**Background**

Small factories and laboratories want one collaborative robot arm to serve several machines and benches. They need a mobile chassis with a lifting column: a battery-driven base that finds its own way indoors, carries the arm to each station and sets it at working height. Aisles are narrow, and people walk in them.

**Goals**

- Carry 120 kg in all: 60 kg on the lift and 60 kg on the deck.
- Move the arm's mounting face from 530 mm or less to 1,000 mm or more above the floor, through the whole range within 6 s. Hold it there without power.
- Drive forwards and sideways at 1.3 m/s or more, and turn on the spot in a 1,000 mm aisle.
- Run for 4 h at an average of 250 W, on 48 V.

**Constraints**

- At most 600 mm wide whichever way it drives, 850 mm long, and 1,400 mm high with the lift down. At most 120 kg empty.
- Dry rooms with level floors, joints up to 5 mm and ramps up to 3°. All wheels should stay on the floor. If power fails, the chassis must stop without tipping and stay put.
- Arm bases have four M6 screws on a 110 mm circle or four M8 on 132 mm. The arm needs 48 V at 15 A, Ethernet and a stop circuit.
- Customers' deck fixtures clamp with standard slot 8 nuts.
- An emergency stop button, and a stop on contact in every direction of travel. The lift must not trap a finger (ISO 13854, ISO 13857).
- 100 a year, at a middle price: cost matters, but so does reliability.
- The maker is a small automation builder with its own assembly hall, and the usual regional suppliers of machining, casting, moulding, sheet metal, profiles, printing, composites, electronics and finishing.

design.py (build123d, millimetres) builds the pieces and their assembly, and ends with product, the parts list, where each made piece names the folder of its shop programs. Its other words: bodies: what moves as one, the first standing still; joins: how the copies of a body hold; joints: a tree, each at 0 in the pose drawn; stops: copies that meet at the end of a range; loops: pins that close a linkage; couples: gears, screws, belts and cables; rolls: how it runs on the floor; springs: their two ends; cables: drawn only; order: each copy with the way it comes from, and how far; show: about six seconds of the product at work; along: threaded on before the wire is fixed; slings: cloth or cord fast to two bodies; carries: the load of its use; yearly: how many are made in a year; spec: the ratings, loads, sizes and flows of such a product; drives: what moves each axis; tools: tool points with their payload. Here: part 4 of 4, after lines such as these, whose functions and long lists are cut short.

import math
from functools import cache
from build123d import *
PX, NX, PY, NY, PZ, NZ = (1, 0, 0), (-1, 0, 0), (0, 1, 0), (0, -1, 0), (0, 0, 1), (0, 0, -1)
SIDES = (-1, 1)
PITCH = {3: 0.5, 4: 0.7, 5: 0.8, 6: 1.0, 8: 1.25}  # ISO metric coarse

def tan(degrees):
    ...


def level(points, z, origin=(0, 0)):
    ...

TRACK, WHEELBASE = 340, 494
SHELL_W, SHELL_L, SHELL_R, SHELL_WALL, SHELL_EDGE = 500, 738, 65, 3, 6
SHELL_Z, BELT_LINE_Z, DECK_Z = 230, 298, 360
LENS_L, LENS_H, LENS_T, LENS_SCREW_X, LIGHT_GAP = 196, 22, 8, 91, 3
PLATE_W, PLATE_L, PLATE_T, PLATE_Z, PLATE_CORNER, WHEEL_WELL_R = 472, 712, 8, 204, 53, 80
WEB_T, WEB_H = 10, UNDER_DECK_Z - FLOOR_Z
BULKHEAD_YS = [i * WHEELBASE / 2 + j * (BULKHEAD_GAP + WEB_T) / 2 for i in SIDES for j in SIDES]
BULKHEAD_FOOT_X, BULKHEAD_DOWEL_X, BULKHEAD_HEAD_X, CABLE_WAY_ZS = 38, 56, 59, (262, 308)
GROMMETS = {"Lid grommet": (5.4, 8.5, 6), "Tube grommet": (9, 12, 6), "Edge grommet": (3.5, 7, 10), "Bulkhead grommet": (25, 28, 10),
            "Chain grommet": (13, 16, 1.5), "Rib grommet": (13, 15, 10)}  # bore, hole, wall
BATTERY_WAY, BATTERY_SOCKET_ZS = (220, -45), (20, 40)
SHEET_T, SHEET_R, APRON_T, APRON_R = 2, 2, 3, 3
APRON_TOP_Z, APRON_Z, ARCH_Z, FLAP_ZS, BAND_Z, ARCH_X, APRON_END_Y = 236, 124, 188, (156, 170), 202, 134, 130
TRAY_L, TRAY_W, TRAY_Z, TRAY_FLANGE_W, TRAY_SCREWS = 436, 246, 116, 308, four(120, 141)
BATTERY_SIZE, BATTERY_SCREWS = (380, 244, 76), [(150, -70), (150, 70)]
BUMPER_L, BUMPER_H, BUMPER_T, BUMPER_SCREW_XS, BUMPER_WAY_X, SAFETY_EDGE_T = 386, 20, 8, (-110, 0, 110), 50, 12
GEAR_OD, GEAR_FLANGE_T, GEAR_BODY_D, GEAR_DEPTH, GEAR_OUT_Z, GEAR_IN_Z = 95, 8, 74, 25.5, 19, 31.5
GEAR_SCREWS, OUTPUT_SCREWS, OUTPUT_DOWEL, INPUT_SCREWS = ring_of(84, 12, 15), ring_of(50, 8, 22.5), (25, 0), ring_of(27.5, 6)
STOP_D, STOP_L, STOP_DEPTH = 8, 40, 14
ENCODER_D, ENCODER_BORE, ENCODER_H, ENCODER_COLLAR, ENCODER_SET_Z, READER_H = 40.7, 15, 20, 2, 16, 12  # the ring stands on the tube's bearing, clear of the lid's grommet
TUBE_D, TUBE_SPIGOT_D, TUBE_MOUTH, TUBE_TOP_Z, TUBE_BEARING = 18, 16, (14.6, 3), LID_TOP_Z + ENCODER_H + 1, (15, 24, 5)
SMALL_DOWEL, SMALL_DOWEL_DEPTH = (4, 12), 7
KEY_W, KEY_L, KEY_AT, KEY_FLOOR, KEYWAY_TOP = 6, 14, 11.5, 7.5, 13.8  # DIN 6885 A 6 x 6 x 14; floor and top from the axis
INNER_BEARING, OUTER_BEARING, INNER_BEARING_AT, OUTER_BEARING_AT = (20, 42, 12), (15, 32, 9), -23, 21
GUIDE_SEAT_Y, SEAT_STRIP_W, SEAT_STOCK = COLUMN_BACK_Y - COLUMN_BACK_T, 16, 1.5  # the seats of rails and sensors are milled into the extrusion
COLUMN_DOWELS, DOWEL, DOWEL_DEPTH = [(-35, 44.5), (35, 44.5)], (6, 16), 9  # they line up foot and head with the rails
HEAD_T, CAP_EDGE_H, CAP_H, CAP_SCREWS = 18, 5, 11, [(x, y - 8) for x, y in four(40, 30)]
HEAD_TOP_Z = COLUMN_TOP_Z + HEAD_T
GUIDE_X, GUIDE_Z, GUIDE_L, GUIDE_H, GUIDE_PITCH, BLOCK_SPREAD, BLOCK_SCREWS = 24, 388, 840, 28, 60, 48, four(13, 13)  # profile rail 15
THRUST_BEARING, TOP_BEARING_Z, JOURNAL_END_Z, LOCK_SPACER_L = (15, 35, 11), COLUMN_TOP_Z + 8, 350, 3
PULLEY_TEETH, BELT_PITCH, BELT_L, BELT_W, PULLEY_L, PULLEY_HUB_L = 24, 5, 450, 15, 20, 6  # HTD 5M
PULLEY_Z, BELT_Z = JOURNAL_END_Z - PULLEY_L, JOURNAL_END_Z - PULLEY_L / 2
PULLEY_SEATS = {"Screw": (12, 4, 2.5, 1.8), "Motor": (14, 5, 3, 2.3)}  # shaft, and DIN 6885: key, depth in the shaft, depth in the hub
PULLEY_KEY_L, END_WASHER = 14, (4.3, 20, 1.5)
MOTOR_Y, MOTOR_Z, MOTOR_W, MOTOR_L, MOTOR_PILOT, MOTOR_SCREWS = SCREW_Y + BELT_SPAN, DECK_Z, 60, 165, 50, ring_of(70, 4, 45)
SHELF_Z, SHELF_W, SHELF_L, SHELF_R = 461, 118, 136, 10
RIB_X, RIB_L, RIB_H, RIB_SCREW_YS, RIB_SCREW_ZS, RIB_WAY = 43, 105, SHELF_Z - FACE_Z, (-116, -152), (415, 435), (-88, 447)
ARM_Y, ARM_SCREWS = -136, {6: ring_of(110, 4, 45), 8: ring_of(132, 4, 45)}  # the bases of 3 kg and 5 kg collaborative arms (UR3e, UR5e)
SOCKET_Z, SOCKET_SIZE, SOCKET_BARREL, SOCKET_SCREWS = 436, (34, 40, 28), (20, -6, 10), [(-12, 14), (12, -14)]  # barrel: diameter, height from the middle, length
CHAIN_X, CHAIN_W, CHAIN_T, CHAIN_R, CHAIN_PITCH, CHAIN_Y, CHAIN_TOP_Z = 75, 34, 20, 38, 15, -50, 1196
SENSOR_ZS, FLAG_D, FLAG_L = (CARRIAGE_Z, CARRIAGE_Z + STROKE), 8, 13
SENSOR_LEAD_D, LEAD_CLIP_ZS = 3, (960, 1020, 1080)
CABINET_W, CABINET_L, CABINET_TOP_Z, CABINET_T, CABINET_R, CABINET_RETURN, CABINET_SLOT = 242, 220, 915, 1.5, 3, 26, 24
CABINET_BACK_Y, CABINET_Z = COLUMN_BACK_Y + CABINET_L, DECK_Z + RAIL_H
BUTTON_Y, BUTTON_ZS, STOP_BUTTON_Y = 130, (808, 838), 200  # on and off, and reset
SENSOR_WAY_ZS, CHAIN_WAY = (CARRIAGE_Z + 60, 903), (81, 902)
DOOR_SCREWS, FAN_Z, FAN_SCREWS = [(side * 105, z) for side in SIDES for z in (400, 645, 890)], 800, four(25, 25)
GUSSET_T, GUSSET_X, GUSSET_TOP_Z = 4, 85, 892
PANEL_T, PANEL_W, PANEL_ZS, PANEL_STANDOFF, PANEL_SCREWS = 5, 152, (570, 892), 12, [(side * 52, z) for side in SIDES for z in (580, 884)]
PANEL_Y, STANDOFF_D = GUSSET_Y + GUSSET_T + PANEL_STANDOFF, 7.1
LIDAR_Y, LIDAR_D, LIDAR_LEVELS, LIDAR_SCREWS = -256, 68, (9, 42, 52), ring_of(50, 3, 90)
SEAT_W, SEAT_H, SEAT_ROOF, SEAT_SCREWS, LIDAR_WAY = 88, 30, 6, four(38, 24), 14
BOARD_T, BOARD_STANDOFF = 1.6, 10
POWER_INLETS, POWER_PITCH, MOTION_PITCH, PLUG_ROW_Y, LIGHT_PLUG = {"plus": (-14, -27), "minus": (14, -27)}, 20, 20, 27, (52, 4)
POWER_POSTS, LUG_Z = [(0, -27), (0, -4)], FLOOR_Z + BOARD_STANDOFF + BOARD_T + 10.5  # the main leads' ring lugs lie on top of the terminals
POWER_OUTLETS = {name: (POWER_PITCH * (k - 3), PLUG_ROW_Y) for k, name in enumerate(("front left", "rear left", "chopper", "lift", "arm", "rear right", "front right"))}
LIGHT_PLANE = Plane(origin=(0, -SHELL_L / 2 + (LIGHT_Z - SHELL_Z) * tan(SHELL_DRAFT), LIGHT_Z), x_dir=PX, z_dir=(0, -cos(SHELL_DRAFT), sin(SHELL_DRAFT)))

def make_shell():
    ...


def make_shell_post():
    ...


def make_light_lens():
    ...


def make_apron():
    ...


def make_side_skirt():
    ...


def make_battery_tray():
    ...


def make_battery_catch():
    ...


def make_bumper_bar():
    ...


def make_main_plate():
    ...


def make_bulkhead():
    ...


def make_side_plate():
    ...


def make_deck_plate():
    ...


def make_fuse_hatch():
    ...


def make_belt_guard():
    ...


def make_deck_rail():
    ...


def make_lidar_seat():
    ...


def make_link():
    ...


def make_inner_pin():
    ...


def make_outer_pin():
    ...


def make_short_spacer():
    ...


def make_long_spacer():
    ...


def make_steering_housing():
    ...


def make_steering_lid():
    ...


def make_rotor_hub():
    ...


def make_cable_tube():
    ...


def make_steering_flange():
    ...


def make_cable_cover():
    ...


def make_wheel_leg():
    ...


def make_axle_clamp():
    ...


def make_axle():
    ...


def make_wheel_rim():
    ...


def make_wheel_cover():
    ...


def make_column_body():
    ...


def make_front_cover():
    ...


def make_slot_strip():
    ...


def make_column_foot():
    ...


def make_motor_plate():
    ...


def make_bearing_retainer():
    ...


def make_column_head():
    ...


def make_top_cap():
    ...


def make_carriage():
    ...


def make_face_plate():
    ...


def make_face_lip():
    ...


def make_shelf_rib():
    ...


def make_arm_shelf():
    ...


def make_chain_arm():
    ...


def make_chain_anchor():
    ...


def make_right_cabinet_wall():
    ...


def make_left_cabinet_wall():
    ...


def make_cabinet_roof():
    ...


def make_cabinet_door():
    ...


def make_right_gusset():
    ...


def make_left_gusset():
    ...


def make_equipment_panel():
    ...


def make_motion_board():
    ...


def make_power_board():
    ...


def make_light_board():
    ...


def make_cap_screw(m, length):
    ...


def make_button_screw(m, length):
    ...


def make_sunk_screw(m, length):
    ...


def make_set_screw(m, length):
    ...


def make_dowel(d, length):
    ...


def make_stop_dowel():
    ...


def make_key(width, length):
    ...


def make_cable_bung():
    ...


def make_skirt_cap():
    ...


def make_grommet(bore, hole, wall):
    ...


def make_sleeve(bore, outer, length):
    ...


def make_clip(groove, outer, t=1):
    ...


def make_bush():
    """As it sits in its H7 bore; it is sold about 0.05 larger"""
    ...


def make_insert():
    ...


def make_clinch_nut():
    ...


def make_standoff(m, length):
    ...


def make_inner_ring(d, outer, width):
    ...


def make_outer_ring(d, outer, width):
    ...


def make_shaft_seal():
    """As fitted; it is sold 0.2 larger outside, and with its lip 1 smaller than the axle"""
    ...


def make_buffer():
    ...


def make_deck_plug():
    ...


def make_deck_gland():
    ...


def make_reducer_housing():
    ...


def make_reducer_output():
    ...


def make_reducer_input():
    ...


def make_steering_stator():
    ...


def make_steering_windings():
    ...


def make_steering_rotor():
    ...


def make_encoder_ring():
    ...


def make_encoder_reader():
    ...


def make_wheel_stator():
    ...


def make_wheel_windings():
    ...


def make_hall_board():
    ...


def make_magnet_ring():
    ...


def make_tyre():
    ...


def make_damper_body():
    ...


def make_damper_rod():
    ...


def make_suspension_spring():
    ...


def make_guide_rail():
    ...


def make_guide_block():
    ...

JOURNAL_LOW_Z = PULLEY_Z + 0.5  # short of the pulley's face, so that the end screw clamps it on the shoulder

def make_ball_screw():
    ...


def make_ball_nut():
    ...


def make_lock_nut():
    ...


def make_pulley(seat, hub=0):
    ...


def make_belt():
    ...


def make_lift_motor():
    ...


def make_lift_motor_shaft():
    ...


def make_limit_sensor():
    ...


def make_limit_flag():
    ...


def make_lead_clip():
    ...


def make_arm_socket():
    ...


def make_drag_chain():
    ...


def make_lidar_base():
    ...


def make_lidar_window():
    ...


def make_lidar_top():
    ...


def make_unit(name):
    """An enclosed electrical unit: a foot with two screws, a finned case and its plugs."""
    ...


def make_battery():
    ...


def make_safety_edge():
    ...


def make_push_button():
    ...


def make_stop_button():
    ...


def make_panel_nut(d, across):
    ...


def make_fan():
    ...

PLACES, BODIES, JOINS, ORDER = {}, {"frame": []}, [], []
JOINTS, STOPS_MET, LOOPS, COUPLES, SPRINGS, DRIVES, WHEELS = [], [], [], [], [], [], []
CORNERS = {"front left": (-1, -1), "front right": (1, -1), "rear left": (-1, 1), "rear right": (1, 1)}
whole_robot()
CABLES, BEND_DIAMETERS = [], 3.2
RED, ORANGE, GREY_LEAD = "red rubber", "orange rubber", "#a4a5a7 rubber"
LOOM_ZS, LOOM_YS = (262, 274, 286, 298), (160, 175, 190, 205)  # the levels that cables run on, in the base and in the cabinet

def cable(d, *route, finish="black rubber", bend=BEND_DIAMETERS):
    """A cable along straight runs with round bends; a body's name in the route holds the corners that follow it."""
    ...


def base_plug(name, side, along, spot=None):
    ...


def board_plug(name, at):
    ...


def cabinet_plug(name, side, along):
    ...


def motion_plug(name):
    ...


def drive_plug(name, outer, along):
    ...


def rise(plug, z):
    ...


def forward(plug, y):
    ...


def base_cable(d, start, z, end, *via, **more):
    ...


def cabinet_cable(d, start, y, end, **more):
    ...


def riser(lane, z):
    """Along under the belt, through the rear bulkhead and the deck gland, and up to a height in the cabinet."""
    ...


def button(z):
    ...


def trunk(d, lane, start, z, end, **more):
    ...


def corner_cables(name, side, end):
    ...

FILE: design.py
def base_cables():
    low, middle, high, top = LOOM_ZS
    for name, (side, end) in CORNERS.items():
        corner_cables(name, side, end)
    x, y, z = *BATTERY_WAY, TRAY_Z + SHEET_T + BATTERY_SOCKET_ZS[1]
    plus, minus = (rise(board_plug("Power board", POWER_INLETS[pole]), LUG_Z) for pole in ("plus", "minus"))
    base_cable(7, (x, y - 8, z), top, base_plug("Fuse block", 1, -7), (90, y - 8), finish=RED)  # the main leads are of 10 mm2
    base_cable(7, (x, y + 8, z), high, minus, (60, y + 8))
    base_cable(4, (x, y + 14, z), low, base_plug("Fuse block", 1, 7), (94, y + 14))  # the converters' return
    base_cable(7, base_plug("Fuse block", -1, 0), high, base_plug("Contactor", 1, 0), finish=RED)
    base_cable(7, base_plug("Contactor", -1, 6), top, plus, finish=RED)
    base_cable(3, base_plug("Fuse block", -1, -9), low, base_plug("Precharge unit", 1, -9), finish=RED)
    base_cable(3, base_plug("Precharge unit", -1, -9), top, base_plug("Contactor", -1, -6), finish=RED)
    base_cable(4, base_plug("Precharge unit", -1, 0), middle, base_plug("Contactor", -1, 0), (-55, -190))  # coil and mirror contact
    base_cable(4, motion_plug("contactor"), low, base_plug("Precharge unit", 1, 8), (30, -110))
    base_cable(7, board_plug("Power board", POWER_OUTLETS["chopper"]), high, base_plug("Brake chopper", 1, 0), finish=ORANGE)
    for name, side, along in (("24 V converter", 1, 10), ("12 V converter", -1, 5)):
        base_cable(5, base_plug("Fuse block", -1, along), middle, base_plug(name, side, 15), finish=ORANGE)
    cable(3, (x, y, z), (x, y, middle), (70, y, middle), *riser("on and off", BUTTON_ZS[0]), (55, LOOM_YS[2], BUTTON_ZS[0]), *button(BUTTON_ZS[0]))
    base_cable(4, base_plug("12 V converter", 1, -15), low, motion_plug("supply"))
    feed, lane = base_plug("12 V converter", -1, -15), 4.6
    cable(4, feed, rise(feed, CABLE_WAY_ZS[1]), (lane, BULKHEAD_YS[1] + 25, CABLE_WAY_ZS[1]), (lane, LIDAR_Y, CABLE_WAY_ZS[1]), (lane, LIDAR_Y, DECK_Z + SEAT_H))
    base_cable(4, base_plug("Inertial unit", -1, 0), high, motion_plug("inertial unit"), finish=GREY_LEAD)
    for side, hand in zip(SIDES, ("left", "right")):
        base_cable(5, motion_plug(hand + " drives"), low, drive_plug("front " + hand, -1, 10), (side * 85, -60), finish=GREY_LEAD)
        base_cable(5, drive_plug("front " + hand, 1, -30), middle, drive_plug("rear " + hand, 1, -30), finish=GREY_LEAD)
    base_cable(5, drive_plug("rear left", -1, -8), low, drive_plug("rear right", -1, -8), finish=GREY_LEAD)
    light = LIGHT_PLANE.offset(-SHELL_WALL - LENS_T - LIGHT_GAP - BOARD_T).from_local_coords(LIGHT_PLUG)
    cable(3, light, (light.X, light.Y + 20, low), (0, BULKHEAD_YS[0] - 20, low), rise(motion_plug("light"), low), motion_plug("light"))
    for end, name, z in ((-1, "front edge", low - 6), (1, "rear edge", low + 10)):
        x, y, edge_z, lane = -end * BUMPER_WAY_X, end * WHEELBASE / 2, APRON_Z + BUMPER_H / 2, -4 * (end < 0)
        cable(3, (x, end * (PLATE_L / 2 + APRON_T + BUMPER_T), edge_z), (x, end * (PLATE_L / 2 - 25), edge_z), (lane, y, PLATE_Z - 15), (lane, y, z),
              (lane, end * (abs(BULKHEAD_YS[1]) - WEB_T / 2 - 2 - 70 * (end > 0)), z), rise(motion_plug(name), z), motion_plug(name))


def through_chain(lane, tier=0):
    """Out of the cabinet, over the drag chain's bend, and through a rib into the arm's socket."""
    x, z, y, r = CHAIN_WAY[0] + lane, CHAIN_WAY[1] + tier, RIB_WAY[0] - lane, CHAIN_R + tier
    middle, bend, over = CHAIN_Y + CHAIN_R, CHAIN_TOP_Z - CHAIN_T / 2 - CHAIN_R, r * tan(22.5)
    loop = [(x, middle + dy, bend + dz) for dy, dz in ((r, over), (over, r), (-over, r), (-r, over))]
    return [(x, LOOM_YS[0], z), (x, middle + r, z), *loop,
            "carriage", (x, middle - r, SHELF_Z + 25 + tier), (x, y, RIB_WAY[1] + tier), (SOCKET_SIZE[0] / 2 - 8, y, RIB_WAY[1] + tier)]


def cabinet_cables():
    near, middle, far, back = LOOM_YS
    trunk(7, "lift", board_plug("Power board", POWER_OUTLETS["lift"]), LOOM_ZS[3], cabinet_plug("Lift drive", -1, 20), finish=ORANGE)
    trunk(5, "24 V", base_plug("24 V converter", -1, -15), LOOM_ZS[2], cabinet_plug("Safety relay", -1, -28))
    trunk(5, "12 V", base_plug("12 V converter", 1, 0), LOOM_ZS[2], cabinet_plug("Computer", 1, -25))
    trunk(6, "stop loop", motion_plug("stop loop"), LOOM_ZS[3] + 8, cabinet_plug("Safety relay", 1, -28), finish=GREY_LEAD)
    trunk(5, "CAN", motion_plug("computer"), LOOM_ZS[3] + 14, cabinet_plug("Computer", -1, -25), finish=GREY_LEAD)
    scanner = cabinet_plug("Network switch", -1, -25)
    cable(5, (0, LIDAR_Y, DECK_Z + SEAT_H), (0, LIDAR_Y, CABLE_WAY_ZS[1]), (0, BULKHEAD_YS[1] + 25, CABLE_WAY_ZS[1]), *riser("lidar", scanner[2]), forward(scanner, near), scanner, finish=GREY_LEAD)
    outlet, network = board_plug("Power board", POWER_OUTLETS["arm"]), cabinet_plug("Network switch", 1, 25)
    cable(7, outlet, rise(outlet, LOOM_ZS[3]), *riser("arm", CHAIN_WAY[1]), *through_chain(2.7), finish=GREY_LEAD)
    cable(5, network, forward(network, far), (0, far + 10, CHAIN_WAY[1] - 12), *through_chain(-3.7), finish=GREY_LEAD)
    halt = cabinet_plug("Safety relay", 1, -10)
    cable(4, halt, forward(halt, back), (40, back + 25, CHAIN_WAY[1] - 30), *through_chain(-1.2, 4.2), finish=GREY_LEAD)
    socket = (0, MOTOR_Y + MOTOR_W / 2 + 14, MOTOR_Z + 110)
    cabinet_cable(7, cabinet_plug("Lift drive", -1, -20), back + 10, (-5, *socket[1:]), finish=ORANGE)
    cabinet_cable(5, cabinet_plug("Lift drive", 1, -22), back, (5, *socket[1:]), finish=GREY_LEAD)
    cabinet_cable(5, cabinet_plug("Computer", -1, 25), near, cabinet_plug("Lift drive", -1, -5), finish=GREY_LEAD)
    cabinet_cable(5, cabinet_plug("Computer", 1, 25), middle, cabinet_plug("Network switch", 1, -25), finish=GREY_LEAD)
    cabinet_cable(4, cabinet_plug("Safety relay", -1, -10), middle, cabinet_plug("Lift drive", -1, 8), finish=GREY_LEAD)
    for sensor, way, toward, along in zip(SENSOR_ZS, SENSOR_WAY_ZS, (1, -1), (-8, 8)):
        plug, y, z = cabinet_plug("Lift drive", 1, along), GUIDE_SEAT_Y - 8.6, way + 25 * (toward > 0)
        seat = GUIDE_SEAT_Y - SENSOR_LEAD_D / 2 - 0.1
        clipped = [(0, y, sensor - 20), (0, seat, sensor - 38), (0, seat, way + 38), (0, y, way + 20)] * (toward < 0)
        cable(SENSOR_LEAD_D, (0, y, sensor + 7 * toward), *clipped, (0, y, way), (0, PANEL_Y, way), (0, near - 65, z), (30, near - 10, z), forward(plug, near - 10), plug)
    relay = cabinet_plug("Safety relay", 1, 10)
    cable(4, relay, forward(relay, near), (0, STOP_BUTTON_Y, relay[2]), (0, STOP_BUTTON_Y, CABINET_TOP_Z - 47), finish=RED)
    reset = cabinet_plug("Safety relay", 1, 25)
    cable(3, reset, forward(reset, far), (55, far, BUTTON_ZS[1]), *button(BUTTON_ZS[1]))
    cabinet_cable(3, cabinet_plug("Safety relay", -1, 25), far, cabinet_plug("Computer", -1, 10), finish=GREY_LEAD)
    cabinet_cable(3, cabinet_plug("Computer", 1, 10), far, cabinet_plug("Network switch", 1, -10))
    supply = cabinet_plug("Safety relay", -1, 10)
    cable(3, supply, forward(supply, back), (-29, back + 20, FAN_Z), (-29, CABINET_BACK_Y - 15, FAN_Z))


base_cables()
cabinet_cables()
# ================================================================ the pieces

ALU, EXTRUDED, STEEL = "aluminium 6061-T6", "aluminium 6063-T6", "steel DC01"
BLACK, GREY, SILVER = "#26262a paint", "#a9aaac paint", "#b4b5b7 anodised aluminium"
BLACK_ALU = "#222224 anodised aluminium"


def made(material, finish, *names):
    return {name: {"folder": name.lower().replace(" ", "_"), "material": material, "finish": finish} for name in names}


def unit(name, material, finish, grams, threads=(), **more):
    return {"bought": name, "material": material, "finish": finish, "grams": grams, **({"threads": list(threads)} if threads else {}), **more}


def threads(points, out, m, depth, male=False, pitch=None):
    return [{"male": male, "d": m, "pitch": pitch or PITCH[m], "from": list(p), "to": [a - b * depth for a, b in zip(p, out)]} for p in points]


def standoff(m, length, material):
    return unit(f"hexagon standoff M{m} x {length}, male and female", material, "nickel", m * length / 12,
                threads([(0, 0, 0)], PZ, m, 2 * m, True) + threads([(0, 0, length)], PZ, m, 2 * m + 1))


SCREW_NORMS = {"Cap": "ISO4762", "Button": "ISO7380", "Countersunk": "ISO10642", "Set": "ISO4026"}
REDUCER = "strain wave reducer size 20 with crossed roller bearing, hollow shaft 21, ratio 50, 25 N m"
STEERING_MOTOR = "frameless brushless motor 60 x 10, 48 V 100 W, 0.5 N m, with Hall sensors"
WHEEL_MOTOR = "frameless hub motor 112 x 28, outer rotor, 27 slots, 30 poles, 48 V 350 W, 11 N m, Hall sensors and 1024-line encoder"
ENCODER = "absolute magnetic ring encoder 41 with reader, 18 bit, 5 V, for a 15 shaft"
DAMPER = "coil-over spring damper, 105 eye to eye, with die spring 40 x 64 free, 487 N/mm"
GUIDE = "profile rail and carriage 15, standard, 840 long, 11.4 kN"
BALL_SCREW = "ball screw and nut 20 x 5, thread 853 long, 15.2 kN"
LIFT_MOTOR = "servo motor 60 mm, 48 V 400 W, 1.27 N m, 3000 rpm, with 1.5 N m spring brake and multi-turn absolute encoder"
LIDAR = "lidar, 360 degree laser scanner, 12 V 8 W, Ethernet"
ELECTRICAL = {"Corner drive": ("two-axis servo drive 48 V, 15 A and 30 A peak, CAN, brake output, safe torque off", 330), "24 V converter": ("DC-DC converter 48 V to 24 V 240 W", 300),
              "12 V converter": ("DC-DC converter 48 V to 12 V 120 W", 280), "Contactor": ("DC contactor 48 V 100 A with mirror contact, coil 24 V 5 W", 400),
              "Fuse block": ("covered fuse block 58 V 100 A, with blade fuses of 7.5 A, 5 A and 5 A and a return bar", 140),
              "Brake relay": ("dynamic brake module: relay with two normally closed contacts of 30 A, coil 24 V 1 W, and three resistors of 0.33 ohm", 90),
              "Precharge unit": ("precharge module 48 V: relay, 10 ohm resistor and bus sensing, 24 V control", 80),
              "Brake chopper": ("brake chopper with resistor, 57 V threshold, 4 ohm, 100 W and 800 W peak", 320),
              "Inertial unit": ("inertial measurement unit 12 V 1 W, CAN", 60),
              "Computer": ("fanless computer 12 V 45 W", 1100), "Lift drive": ("servo drive 48 V, 10 A and 30 A peak, CAN, brake output, safe torque off", 330),
              "Network switch": ("Ethernet switch, 5 ports, 12 V 3 W", 200),
              "Safety relay": ("safety relay 24 V, two channels, instant and 1 s delayed contacts, with two 8.2 kohm edge inputs and a feedback loop", 250)}

PIECES = {
    **made("ABS", "#e4e4e6 paint", "Shell"),
    **made("ABS", "white plastic", "Shell post"),
    **made("acrylic", "#45e0e0 plastic", "Light lens"),
    **made(STEEL, BLACK, "Side skirt", "Battery tray", "Belt guard"),
    **made("structural steel S355", BLACK, "Apron"),
    **made("structural steel S355", "blackened steel", "Axle clamp"),
    **made(STEEL, GREY, "Left cabinet wall", "Right cabinet wall", "Cabinet roof", "Cabinet door", "Chain arm", "Chain anchor"),
    **made("mild steel S235", "zinc steel", "Left gusset", "Right gusset", "Bearing retainer", "Motor plate"),
    **made(ALU, BLACK_ALU, "Main plate", "Bulkhead", "Side plate", "Bumper bar", "Suspension link", "Steering housing", "Steering lid", "Steering flange", "Cable cover", "Wheel leg",
           "Wheel rim", "Wheel cover", "Column head"),
    **made(ALU, SILVER, "Deck plate", "Fuse hatch", "Lidar seat", "Column foot", "Carriage", "Face plate", "Shelf rib", "Arm shelf", "Equipment panel", "Rotor hub"),
    **made("brass C360", "brass", "Short spacer", "Long spacer"),
    **made(EXTRUDED, SILVER, "Column body", "Front cover", "Deck rail"),
    **made("alloy steel 42CrMo4", "blackened steel", "Wheel axle", "Inner pin", "Outer pin"),  # from bar that is sold quenched and tempered
    **made("stainless steel 303", "stainless steel", "Cable tube", "Battery catch"),
    **made("rubber EPDM", "black rubber", "Slot strip"),
    **made("rubber EPDM", "#b4b5b7 rubber", "Face lip"),
    **made("PA12", "black plastic", "Top cap"),
    **made("FR4", "green", "Motion board", "Power board", "Light board"),
    **{name: {"bought": f"{SCREW_NORMS[name.split()[0]]} {name.split()[2].rstrip(',')}", **({"finish": "blackened steel"} if name.startswith("Button") else {})}
       for name in PLACES if name.split()[0] in SCREW_NORMS and name.split()[1] == "screw"},
    **{f"{name} {ring} ring": {"bought": bought} for name, bought in (("Inner wheel bearing", "BEARING 6004"), ("Outer wheel bearing", "BEARING 6002"), ("Floating bearing", "BEARING 6002"),
                                                                       ("Tube bearing", "BEARING 6802")) for ring in ("inner", "outer")},
    **{f"Thrust bearing {ring} ring": unit("angular contact ball bearing 7202, 15 x 35 x 11, paired", "bearing steel", "bright steel", grams) for ring, grams in (("inner", 15), ("outer", 30))},
    "Bulkhead dowel": {"bought": "ISO2338 6x16"},
    "Column dowel": {"bought": "ISO2338 6x16"},
    "Steering dowel": {"bought": "ISO2338 4x12"},
    "Foot dowel": {"bought": "ISO2338 8x20"},
    "Clamp washer": {"bought": "ISO7089 M6"},
    "End washer": unit("fender washer 4.3 x 20 x 1.5", "mild steel S235", "zinc steel", 3.5),
    **{f"{seat} pulley key": unit(f"parallel key DIN6885 A {key} x {key} x {PULLEY_KEY_L}, steel C45", "steel C45", "bright steel", key * key / 10) for seat, (_, key, _, _) in PULLEY_SEATS.items()},
    **{name: unit("push-in cable grommet, bore {}, hole {}, wall {}".format(*sizes), "rubber EPDM", "black rubber", round(sizes[1] * sizes[2] / 200 + 0.1, 1)) for name, sizes in GROMMETS.items()},
    "Cable bung": unit("cable sealing bung for an 8 cable in a 10 bore", "rubber NBR", "black rubber", 0.5),
    "Skirt cap": unit("push-in rubber cap for a 30 hole, with pull tab and strap", "rubber EPDM", "black rubber", 5),
    "Axle key": unit("parallel key DIN6885 A 6 x 6 x 14, steel C45", "steel C45", "bright steel", 3.6),
    "Stop dowel": unit("hardened dowel pin 8 m6 x 40, steel, ISO 8734", "hardened steel, 60 HRC", "ground steel", 15.8),
    "Pin clip": {"bought": "DIN6799 8"},
    "Post insert": {"bought": "INSERT M5x8"},
    "Clinch nut": {"bought": "CLINCH M4"},
    "Screw circlip": unit("retaining ring for a 15 shaft, 1 thick", "spring steel", "blackened steel", 0.7),
    "Pivot bush": unit("flanged composite bush 10 x 12 x 12, flange 18", "steel with ptfe lining", "bronze", 4),
    "Stop sleeve": unit("buffer sleeve 8 x 12 x 16", "rubber NBR", "black rubber", 1.2),
    "Axle seal": unit("shaft seal 20 x 35 x 7", "rubber NBR", "black rubber", 7),
    "Light spacer": unit("spacer sleeve 3.2 x 6 x 3", "PA6", "white plastic", 0.1),
    "Lock nut spacer": unit("shim ring DIN 988 15 x 21 x 3", "mild steel S235", "bright steel", 4),
    "Lock nut": unit("slotted lock nut KM2, M15 x 1", "steel C45", "blackened steel", 10, threads([(0, 0, 0)], PZ, 15, 5, pitch=1)),
    "Lift buffer": unit("rubber buffer 15 x 10 with M4 stud", "rubber NR", "black rubber", 5, threads([(0, 0, 0)], PZ, 4, 10, True)),
    "Board standoff": standoff(3, BOARD_STANDOFF, "brass"),
    "Panel standoff": {"bought": "STANDOFF M4x16"},
    "Limit flag": unit("actuating magnet 8 x 13 with M4 stud", "steel", "nickel", 6, threads([(0, 0, 0)], PZ, 4, 8, True)),
    "Lead clip": unit("self-adhesive cable clip for a 3 cable", "PA6", "black plastic", 0.4),
    "Deck plug": unit("hole plug 16", "LDPE", "#7a2a26 plastic", 1),
    "Deck gland": unit("push-in cable entry gland 32", "TPE", "black plastic", 18),
    "Steering reducer housing": unit(REDUCER, "alloy steel", "blackened steel", 938),
    "Steering reducer output": unit(REDUCER, "bearing steel", "blackened steel", 276, threads(level(OUTPUT_SCREWS, -GEAR_OUT_Z), NZ, 4, 6)),
    "Steering reducer input": unit(REDUCER, "alloy steel", "bright steel", 120, threads(level(INPUT_SCREWS, GEAR_IN_Z), PZ, 3, 4.5)),
    "Steering motor stator": unit(STEERING_MOTOR, "laminated silicon steel", "steel", 68),
    "Steering motor windings": unit(STEERING_MOTOR, "copper, potted", "copper", 70),
    "Steering motor Hall board": unit(STEERING_MOTOR, "glass-epoxy board", "green", 2.4),
    "Steering motor rotor": unit(STEERING_MOTOR, "steel ring with neodymium magnets", "nickel", 54),
    "Steering encoder ring": unit(ENCODER, "mild steel S235", "blackened steel", 112, threads([(13.5, 0, ENCODER_SET_Z)], PX, 4, 6) + threads([(0, 13.5, ENCODER_SET_Z)], PY, 4, 6)),
    "Steering encoder reader": unit(ENCODER, "zinc die casting", "zinc", 36),
    "Wheel motor stator": unit(WHEEL_MOTOR, "laminated silicon steel", "steel", 950),
    "Wheel motor windings": unit(WHEEL_MOTOR, "copper", "copper", 420),
    "Wheel motor Hall board": unit(WHEEL_MOTOR, "glass-epoxy board", "green", 4),
    "Wheel motor magnet ring": unit(WHEEL_MOTOR, "steel ring with neodymium magnets", "nickel", 410),
    "Tyre": unit("solid tyre 170 x 46 for 6.5 inch hub wheels", "rubber NR", "#2c2c2e rubber", 290),
    "Damper body": unit(DAMPER, "aluminium", BLACK_ALU, 70),
    "Damper rod": unit(DAMPER, "steel", "chrome", 90),
    "Damper spring": unit(DAMPER, "spring steel", "black paint", 270),
    "Guide rail": unit(GUIDE, "bearing steel", "ground steel", 1220),
    "Guide block": unit(GUIDE, "bearing steel", "ground steel", 180, threads([(x, -GUIDE_H, z) for x, z in BLOCK_SCREWS], NY, 4, 5)),
    "Ball screw": unit(BALL_SCREW, "bearing steel", "bright steel", 2020, threads([(0, 0, JOURNAL_END_Z)], NZ, 15, 11.5, True, 1) + threads([(0, 0, JOURNAL_LOW_Z)], NZ, 4, 10)),
    "Ball nut": unit(BALL_SCREW, "bearing steel", "grey steel", 338),
    "Screw pulley": unit("timing pulley HTD 5M, 24 teeth, 15 mm belt, bore 12 with keyway", "aluminium", "aluminium", 50),
    "Motor pulley": unit("timing pulley HTD 5M, 24 teeth, 15 mm belt, bore 14 with keyway", "aluminium", "aluminium", 55, threads([(0, 13.5, PULLEY_L + PULLEY_HUB_L / 2)], PY, 4, 6.5)),
    "Timing belt": unit("timing belt HTD 5M, 5 mm pitch, 15 wide, endless, 450 long, 90 teeth", "rubber CR", "black rubber", 26),
    "Lift motor": unit(LIFT_MOTOR, "aluminium", "black paint", 1830, threads(level(MOTOR_SCREWS, 0), NZ, 5, 10)),
    "Lift motor shaft": unit(LIFT_MOTOR, "steel", "bright steel", 70, threads([(0, 0, PULLEY_Z - MOTOR_Z)], NZ, 4, 10)),
    "Limit sensor": unit("magnetic limit sensor 24 V, flat, Hall effect, 8 mm range", "PBT", "yellow plastic", 12),
    "Arm socket": unit("circular socket in a surface-mount housing with side entry, 48 V 15 A, stop loop and Ethernet", "PA6-GF30", "black plastic", 55),
    "Drag chain": unit("drag chain 34 x 20, bend radius 38, 15 mm pitch, 64 links with end brackets", "PA6-GF30", "#1e1e20 plastic", 260, flexible=True),
    "Lidar base": unit(LIDAR, "aluminium", "aluminium", 110, threads(level(LIDAR_SCREWS, 0), NZ, 3, 6)),
    "Lidar window": unit(LIDAR, "PC", "#1c1c1e plastic", 140),
    "Lidar top": unit(LIDAR, "aluminium", "aluminium", 50),
    **{name: unit(text, "aluminium", BLACK_ALU, grams) for name, (text, grams) in ELECTRICAL.items()},
    "Battery": unit("lithium iron phosphate battery 48 V 24 Ah with protection board, thermistor, 60 A fuse, on and off input and charging socket", "steel case", "black paint", 12500, threads(level([*BATTERY_SCREWS, (0, 0)], 0), NZ, 6, 10)),
    "Safety edge": unit("contact safety edge 20 x 12, 386 long, 8.2 kohm", "rubber EPDM", "#2c2c2e rubber", 70),
    "Push button": unit("metal panel push button 16 mm, raised, 24 V 3 A", "stainless steel", "stainless steel", 18, threads([(0, 0, 0)], PZ, 16, 15, True, 1)),
    "Button nut": unit("panel nut M16 x 1", "brass", "nickel", 3, threads([(0, 0, 4)], PZ, 16, 4, pitch=1)),
    "Emergency stop button": unit("emergency stop button 22 mm, 40 mm head, twist release, 2 NC", "PA6", "red plastic", 50, threads([(0, 0, 0)], PZ, 22, 15, True, 1.5)),
    "Stop button nut": unit("panel nut M22 x 1.5", "PA6", "black plastic", 2, threads([(0, 0, 4)], PZ, 22, 4, pitch=1.5)),
    "Fan": unit("fan 60 x 15, 24 V 2 W", "PBT", "black plastic", 45, threads(level(FAN_SCREWS, 0), NZ, 4, 15)),
}


def copies(name, piece):
    return [place * piece for place in PLACES[name]]


def steer(angles):
    return {f"{name} steer": angle for name, angle in zip(CORNERS, angles)}


SPIN = math.degrees(math.atan2(WHEELBASE, TRACK))  # the wheels' angle for turning on the spot

if __name__ == "__main__":
    assembly = Compound(children=[
        *copies("Main plate", make_main_plate()),  # Main plate
        *copies("Bulkhead", make_bulkhead()),  # Bulkhead
        *copies("Side plate", make_side_plate()),  # Side plate
        *copies("Suspension link", make_link()),  # Suspension link
        *copies("Inner pin", make_inner_pin()),  # Inner pin
        *copies("Short spacer", make_short_spacer()),  # Short spacer
        *copies("Long spacer", make_long_spacer()),  # Long spacer
        *copies("Outer pin", make_outer_pin()),  # Outer pin
        *copies("Steering housing", make_steering_housing()),  # Steering housing
        *copies("Rotor hub", make_rotor_hub()),  # Rotor hub
        *copies("Steering lid", make_steering_lid()),  # Steering lid
        *copies("Steering flange", make_steering_flange()),  # Steering flange
        *copies("Cable tube", make_cable_tube()),  # Cable tube
        *copies("Wheel leg", make_wheel_leg()),  # Wheel leg
        *copies("Cable cover", make_cable_cover()),  # Cable cover
        *copies("Wheel rim", make_wheel_rim()),  # Wheel rim
        *copies("Wheel axle", make_axle()),  # Wheel axle
        *copies("Wheel cover", make_wheel_cover()),  # Wheel cover
        *copies("Axle clamp", make_axle_clamp()),  # Axle clamp
        *copies("Motion board", make_motion_board()),  # Motion board
        *copies("Power board", make_power_board()),  # Power board
        *copies("Deck plate", make_deck_plate()),  # Deck plate
        *copies("Fuse hatch", make_fuse_hatch()),  # Fuse hatch
        *copies("Belt guard", make_belt_guard()),  # Belt guard
        *copies("Lidar seat", make_lidar_seat()),  # Lidar seat
        *copies("Deck rail", make_deck_rail()),  # Deck rail
        *copies("Apron", make_apron()),  # Apron
        *copies("Bumper bar", make_bumper_bar()),  # Bumper bar
        *copies("Battery tray", make_battery_tray()),  # Battery tray
        *copies("Battery catch", make_battery_catch()),  # Battery catch
        *copies("Shell", make_shell()),  # Shell
        *copies("Shell post", make_shell_post()),  # Shell post
        *copies("Light lens", make_light_lens()),  # Light lens
        *copies("Light board", make_light_board()),  # Light board
        *copies("Side skirt", make_side_skirt()),  # Side skirt
        *copies("Column body", make_column_body()),  # Column body
        *copies("Carriage", make_carriage()),  # Carriage
        *copies("Column foot", make_column_foot()),  # Column foot
        *copies("Motor plate", make_motor_plate()),  # Motor plate
        *copies("Bearing retainer", make_bearing_retainer()),  # Bearing retainer
        *copies("Column head", make_column_head()),  # Column head
        *copies("Slot strip", make_slot_strip()),  # Slot strip
        *copies("Front cover", make_front_cover()),  # Front cover
        *copies("Top cap", make_top_cap()),  # Top cap
        *copies("Cabinet roof", make_cabinet_roof()),  # Cabinet roof
        *copies("Left cabinet wall", make_left_cabinet_wall()),  # Left cabinet wall
        *copies("Right cabinet wall", make_right_cabinet_wall()),  # Right cabinet wall
        *copies("Left gusset", make_left_gusset()),  # Left gusset
        *copies("Right gusset", make_right_gusset()),  # Right gusset
        *copies("Equipment panel", make_equipment_panel()),  # Equipment panel
        *copies("Cabinet door", make_cabinet_door()),  # Cabinet door
        *copies("Face plate", make_face_plate()),  # Face plate
        *copies("Face lip", make_face_lip()),  # Face lip
        *copies("Shelf rib", make_shelf_rib()),  # Shelf rib
        *copies("Arm shelf", make_arm_shelf()),  # Arm shelf
        *copies("Chain arm", make_chain_arm()),  # Chain arm
        *copies("Chain anchor", make_chain_anchor()),  # Chain anchor
        *copies("Bulkhead dowel", make_dowel(*DOWEL)),  # Bulkhead dowel
        *copies("Column dowel", make_dowel(*DOWEL)),  # Column dowel
        *copies("Steering dowel", make_dowel(*SMALL_DOWEL)),  # Steering dowel
        *copies("Bulkhead grommet", make_grommet(*GROMMETS["Bulkhead grommet"])),  # Bulkhead grommet
        *copies("Pivot bush", make_bush()),  # Pivot bush
        *copies("Pin clip", make_clip(8, 16)),  # Pin clip
        *copies("Damper body", make_damper_body()),  # Damper body
        *copies("Damper rod", make_damper_rod()),  # Damper rod
        *copies("Damper spring", make_suspension_spring()),  # Damper spring
        *copies("Steering motor stator", make_steering_stator()),  # Steering motor stator
        *copies("Steering motor windings", make_steering_windings()),  # Steering motor windings
        *copies("Steering motor Hall board", make_sleeve(46, 56, BOARD_T)),  # Steering motor Hall board
        *copies("Steering motor rotor", make_steering_rotor()),  # Steering motor rotor
        *copies("Steering reducer housing", make_reducer_housing()),  # Steering reducer housing
        *copies("Steering reducer output", make_reducer_output()),  # Steering reducer output
        *copies("Steering reducer input", make_reducer_input()),  # Steering reducer input
        *copies("Stop dowel", make_stop_dowel()),  # Stop dowel
        *copies("Stop sleeve", make_sleeve(STOP_D, 12, 16)),  # Stop sleeve
        *copies("Lid grommet", make_grommet(*GROMMETS["Lid grommet"])),  # Lid grommet
        *copies("Tube grommet", make_grommet(*GROMMETS["Tube grommet"])),  # Tube grommet
        *copies("Tube bearing inner ring", make_inner_ring(*TUBE_BEARING)),  # Tube bearing inner ring
        *copies("Tube bearing outer ring", make_outer_ring(*TUBE_BEARING)),  # Tube bearing outer ring
        *copies("Steering encoder ring", make_encoder_ring()),  # Steering encoder ring
        *copies("Steering encoder reader", make_encoder_reader()),  # Steering encoder reader
        *copies("Outer wheel bearing inner ring", make_inner_ring(*OUTER_BEARING)),  # Outer wheel bearing inner ring
        *copies("Outer wheel bearing outer ring", make_outer_ring(*OUTER_BEARING)),  # Outer wheel bearing outer ring
        *copies("Wheel motor stator", make_wheel_stator()),  # Wheel motor stator
        *copies("Wheel motor windings", make_wheel_windings()),  # Wheel motor windings
        *copies("Wheel motor Hall board", make_hall_board()),  # Wheel motor Hall board
        *copies("Wheel motor magnet ring", make_magnet_ring()),  # Wheel motor magnet ring
        *copies("Axle key", make_key(KEY_W, KEY_L)),  # Axle key
        *copies("Cable bung", make_cable_bung()),  # Cable bung
        *copies("Tyre", make_tyre()),  # Tyre
        *copies("Inner wheel bearing inner ring", make_inner_ring(*INNER_BEARING)),  # Inner wheel bearing inner ring
        *copies("Inner wheel bearing outer ring", make_outer_ring(*INNER_BEARING)),  # Inner wheel bearing outer ring
        *copies("Axle seal", make_shaft_seal()),  # Axle seal
        *copies("Corner drive", make_unit("Corner drive")),  # Corner drive
        *copies("24 V converter", make_unit("24 V converter")),  # 24 V converter
        *copies("12 V converter", make_unit("12 V converter")),  # 12 V converter
        *copies("Contactor", make_unit("Contactor")),  # Contactor
        *copies("Precharge unit", make_unit("Precharge unit")),  # Precharge unit
        *copies("Brake chopper", make_unit("Brake chopper")),  # Brake chopper
        *copies("Brake relay", make_unit("Brake relay")),  # Brake relay
        *copies("Fuse block", make_unit("Fuse block")),  # Fuse block
        *copies("Inertial unit", make_unit("Inertial unit")),  # Inertial unit
        *copies("Board standoff", make_standoff(3, BOARD_STANDOFF)),  # Board standoff
        *copies("Foot dowel", make_dowel(8, 20)),  # Foot dowel
        *copies("Deck plug", make_deck_plug()),  # Deck plug
        *copies("Deck gland", make_deck_gland()),  # Deck gland
        *copies("Lidar base", make_lidar_base()),  # Lidar base
        *copies("Lidar window", make_lidar_window()),  # Lidar window
        *copies("Lidar top", make_lidar_top()),  # Lidar top
        *copies("Edge grommet", make_grommet(*GROMMETS["Edge grommet"])),  # Edge grommet
        *copies("Safety edge", make_safety_edge()),  # Safety edge
        *copies("Post insert", make_insert()),  # Post insert
        *copies("Light spacer", make_sleeve(3.2, 6, LIGHT_GAP)),  # Light spacer
        *copies("Battery", make_battery()),  # Battery
        *copies("Skirt cap", make_skirt_cap()),  # Skirt cap
        *copies("Guide rail", make_guide_rail()),  # Guide rail
        *copies("Limit sensor", make_limit_sensor()),  # Limit sensor
        *copies("Guide block", make_guide_block()),  # Guide block
        *copies("Limit flag", make_limit_flag()),  # Limit flag
        *copies("Lead clip", make_lead_clip()),  # Lead clip
        *copies("Ball screw", make_ball_screw()),  # Ball screw
        *copies("Ball nut", make_ball_nut()),  # Ball nut
        *copies("Thrust bearing inner ring", make_inner_ring(*THRUST_BEARING)),  # Thrust bearing inner ring
        *copies("Thrust bearing outer ring", make_outer_ring(*THRUST_BEARING)),  # Thrust bearing outer ring
        *copies("Lift buffer", make_buffer()),  # Lift buffer
        *copies("Lock nut spacer", make_sleeve(15, 21, LOCK_SPACER_L)),  # Lock nut spacer
        *copies("Lock nut", make_lock_nut()),  # Lock nut
        *copies("Lift motor", make_lift_motor()),  # Lift motor
        *copies("Lift motor shaft", make_lift_motor_shaft()),  # Lift motor shaft
        *copies("Screw pulley", make_pulley("Screw")),  # Screw pulley
        *copies("Motor pulley", make_pulley("Motor", PULLEY_HUB_L)),  # Motor pulley
        *copies("Screw pulley key", make_key(PULLEY_SEATS["Screw"][1], PULLEY_KEY_L)),  # Screw pulley key
        *copies("Motor pulley key", make_key(PULLEY_SEATS["Motor"][1], PULLEY_KEY_L)),  # Motor pulley key
        *copies("End washer", make_sleeve(*END_WASHER)),  # End washer
        *copies("Clamp washer", make_sleeve(6.4, 12, 1.6)),  # Clamp washer
        *copies("Timing belt", make_belt()),  # Timing belt
        *copies("Floating bearing inner ring", make_inner_ring(*OUTER_BEARING)),  # Floating bearing inner ring
        *copies("Floating bearing outer ring", make_outer_ring(*OUTER_BEARING)),  # Floating bearing outer ring
        *copies("Screw circlip", make_clip(14.3, 19)),  # Screw circlip
        *copies("Clinch nut", make_clinch_nut()),  # Clinch nut
        *copies("Chain grommet", make_grommet(*GROMMETS["Chain grommet"])),  # Chain grommet
        *copies("Panel standoff", make_sleeve(4, STANDOFF_D, GUSSET_T + PANEL_STANDOFF)),  # Panel standoff
        *copies("Computer", make_unit("Computer")),  # Computer
        *copies("Lift drive", make_unit("Lift drive")),  # Lift drive
        *copies("Network switch", make_unit("Network switch")),  # Network switch
        *copies("Safety relay", make_unit("Safety relay")),  # Safety relay
        *copies("Push button", make_push_button()),  # Push button
        *copies("Button nut", make_panel_nut(16, 19)),  # Button nut
        *copies("Emergency stop button", make_stop_button()),  # Emergency stop button
        *copies("Stop button nut", make_panel_nut(22, 27)),  # Stop button nut
        *copies("Fan", make_fan()),  # Fan
        *copies("Rib grommet", make_grommet(*GROMMETS["Rib grommet"])),  # Rib grommet
        *copies("Arm socket", make_arm_socket()),  # Arm socket
        *copies("Drag chain", make_drag_chain()),  # Drag chain
        *copies("Button screw M4x10", make_button_screw(4, 10)),  # Button screw M4x10
        *copies("Button screw M4x10, thread lock", make_button_screw(4, 10)),  # Button screw M4x10, thread lock
        *copies("Button screw M4x6", make_button_screw(4, 6)),  # Button screw M4x6
        *copies("Button screw M4x8, thread lock", make_button_screw(4, 8)),  # Button screw M4x8, thread lock
        *copies("Button screw M6x10", make_button_screw(6, 10)),  # Button screw M6x10
        *copies("Cap screw M3x10", make_cap_screw(3, 10)),  # Cap screw M3x10
        *copies("Cap screw M3x12", make_cap_screw(3, 12)),  # Cap screw M3x12
        *copies("Cap screw M3x16, thread lock", make_cap_screw(3, 16)),  # Cap screw M3x16, thread lock
        *copies("Cap screw M3x25, thread lock", make_cap_screw(3, 25)),  # Cap screw M3x25, thread lock
        *copies("Cap screw M3x5, thread lock", make_cap_screw(3, 5)),  # Cap screw M3x5, thread lock
        *copies("Cap screw M3x8", make_cap_screw(3, 8)),  # Cap screw M3x8
        *copies("Cap screw M4x10, thread lock", make_cap_screw(4, 10)),  # Cap screw M4x10, thread lock
        *copies("Cap screw M4x16, thread lock", make_cap_screw(4, 16)),  # Cap screw M4x16, thread lock
        *copies("Cap screw M4x20", make_cap_screw(4, 20)),  # Cap screw M4x20
        *copies("Cap screw M4x8, thread lock", make_cap_screw(4, 8)),  # Cap screw M4x8, thread lock
        *copies("Cap screw M5x10", make_cap_screw(5, 10)),  # Cap screw M5x10
        *copies("Cap screw M5x16", make_cap_screw(5, 16)),  # Cap screw M5x16
        *copies("Cap screw M5x30", make_cap_screw(5, 30)),  # Cap screw M5x30
        *copies("Cap screw M6x16", make_cap_screw(6, 16)),  # Cap screw M6x16
        *copies("Cap screw M6x20, thread lock", make_cap_screw(6, 20)),  # Cap screw M6x20, thread lock
        *copies("Cap screw M6x25", make_cap_screw(6, 25)),  # Cap screw M6x25
        *copies("Cap screw M8x30", make_cap_screw(8, 30)),  # Cap screw M8x30
        *copies("Countersunk screw M3x10", make_sunk_screw(3, 10)),  # Countersunk screw M3x10
        *copies("Countersunk screw M3x8, thread lock", make_sunk_screw(3, 8)),  # Countersunk screw M3x8, thread lock
        *copies("Countersunk screw M4x10", make_sunk_screw(4, 10)),  # Countersunk screw M4x10
        *copies("Countersunk screw M4x12, thread lock", make_sunk_screw(4, 12)),  # Countersunk screw M4x12, thread lock
        *copies("Countersunk screw M5x12, thread lock", make_sunk_screw(5, 12)),  # Countersunk screw M5x12, thread lock
        *copies("Countersunk screw M6x16", make_sunk_screw(6, 16)),  # Countersunk screw M6x16
        *copies("Countersunk screw M6x20, thread lock", make_sunk_screw(6, 20)),  # Countersunk screw M6x20, thread lock
        *copies("Countersunk screw M6x25", make_sunk_screw(6, 25)),  # Countersunk screw M6x25

        *copies("Set screw M4x6, thread lock", make_set_screw(4, 6)),  # Set screw M4x6, thread lock
    ])

product = {
    "name": "Mobile chassis with lifting column, a four-wheel-steered indoor robot base",
    "yearly": 100,
    "pieces": PIECES,
    "bodies": BODIES,
    "joins": JOINS,
    "joints": JOINTS,  # upper links, knuckles and dampers swing only as far as their loops take them
    "stops": STOPS_MET,
    "loops": LOOPS,
    "couples": COUPLES,
    "springs": SPRINGS,
    "slings": [["Drag chain-1", "frame", "carriage"]],  # the chain rolls its bend up by half the lift's stroke, and is never taut
    "rolls": {"along": NY, "wheels": WHEELS},
    "drives": DRIVES,
    "tools": [{"on": "Arm shelf-1", "at": [0, ARM_Y, SHELF_Z + WEB_T], "payload_kg": 60}],
    "carries": [{"on": ["Arm shelf-1"], "newtons": 600}, {"on": ["Deck rail-1", "Deck rail-2"], "newtons": 600}],  # 120 kg in all
    # Against tipping, the controller holds each wheel to 5 N m (1.4 m/s2) with a load on the shelf, and the speed to 0.3 m/s once the lift is over 100 up.
    # The safety edges are a last contact stop, good for a creeping approach; at speed the lidar keeps the distance.
    # Rails: 48 V, 60 A from the battery through its own fuse to the fuse block. The lower button switches the battery on and off; it is charged through its own socket.
    # The fuse block feeds the converters through 7.5 A and 5 A, in two-core cables: 24 V, 10 A and 12 V, 10 A. All rails share the battery's minus.
    # Through the contactor it feeds the power board, which has a 15 A fuse for each corner drive, the lift drive, the brake chopper, and the arm's socket at the end of the drag chain.
    # The precharge unit (5 A fuse) first fills the bus through 10 ohm, and lets the contactor close at 90 %. The chopper burns the braking current that the battery won't take.
    # Each corner drive runs one wheel motor (phases, Hall sensors and encoder in the wheel cable) and one steering motor (its lead), and reads the steering encoder (its cable).
    # Its brake output holds the wheel's brake relay open (one cable, with the phases); when torque or power goes, the relay shorts the wheel, which brakes with 11 N m at 1.5 m/s.
    # The lift drive runs the lift motor and its brake (power cable), and reads its encoder (encoder cable) and both limit sensors (a cable each).
    # 24 V: the safety relay, and through it the fan, the contactor's coil and the drives' safe torque off. Its inputs: the stop button, the reset button, each safety edge
    # on a pair of its own (8.2 kohm free, shorted when pressed), and the contactor's mirror contact, so that a welded contactor bars the reset.
    # On a stop its instant contacts tell the computer and the arm to brake; 1 s later the others drop torque and contactor, and the lift's brake and the brake relays close.
    # 12 V: computer, network switch, lidar (a lead beside its Ethernet cable), motion board, inertial unit and light board. The switch also serves the arm's socket.
    # CAN is one line, ended at both ends: lift drive, computer, the corner drives round the base, motion board with inertial unit. The stop loop runs beside it to the drives.
    "cables": CABLES,
    "order": ORDER,
    "show": [{"move": {"roll": 400}, "seconds": 1.5},
             {"move": {"lift": 600, **steer((90, 90, 90, 90))}, "seconds": 2.5},
             {"light": True, "seconds": 0.5},
             {"move": {"lift": 300, **steer((SPIN, -SPIN, -SPIN, SPIN))}, "seconds": 1.5},
             {"move": {"lift": 0, **steer((0, 0, 0, 0))}, "seconds": 1.5},
             {"move": {"roll": 0}, "seconds": 1.5}],
    "spec": {"size": [SHELL_W, PLATE_L + 2 * (APRON_T + BUMPER_T + SAFETY_EDGE_T), HEAD_TOP_Z + CAP_H], "grams": 106000, "volts": 48, "watts": 250, "run_hours": 4},
}
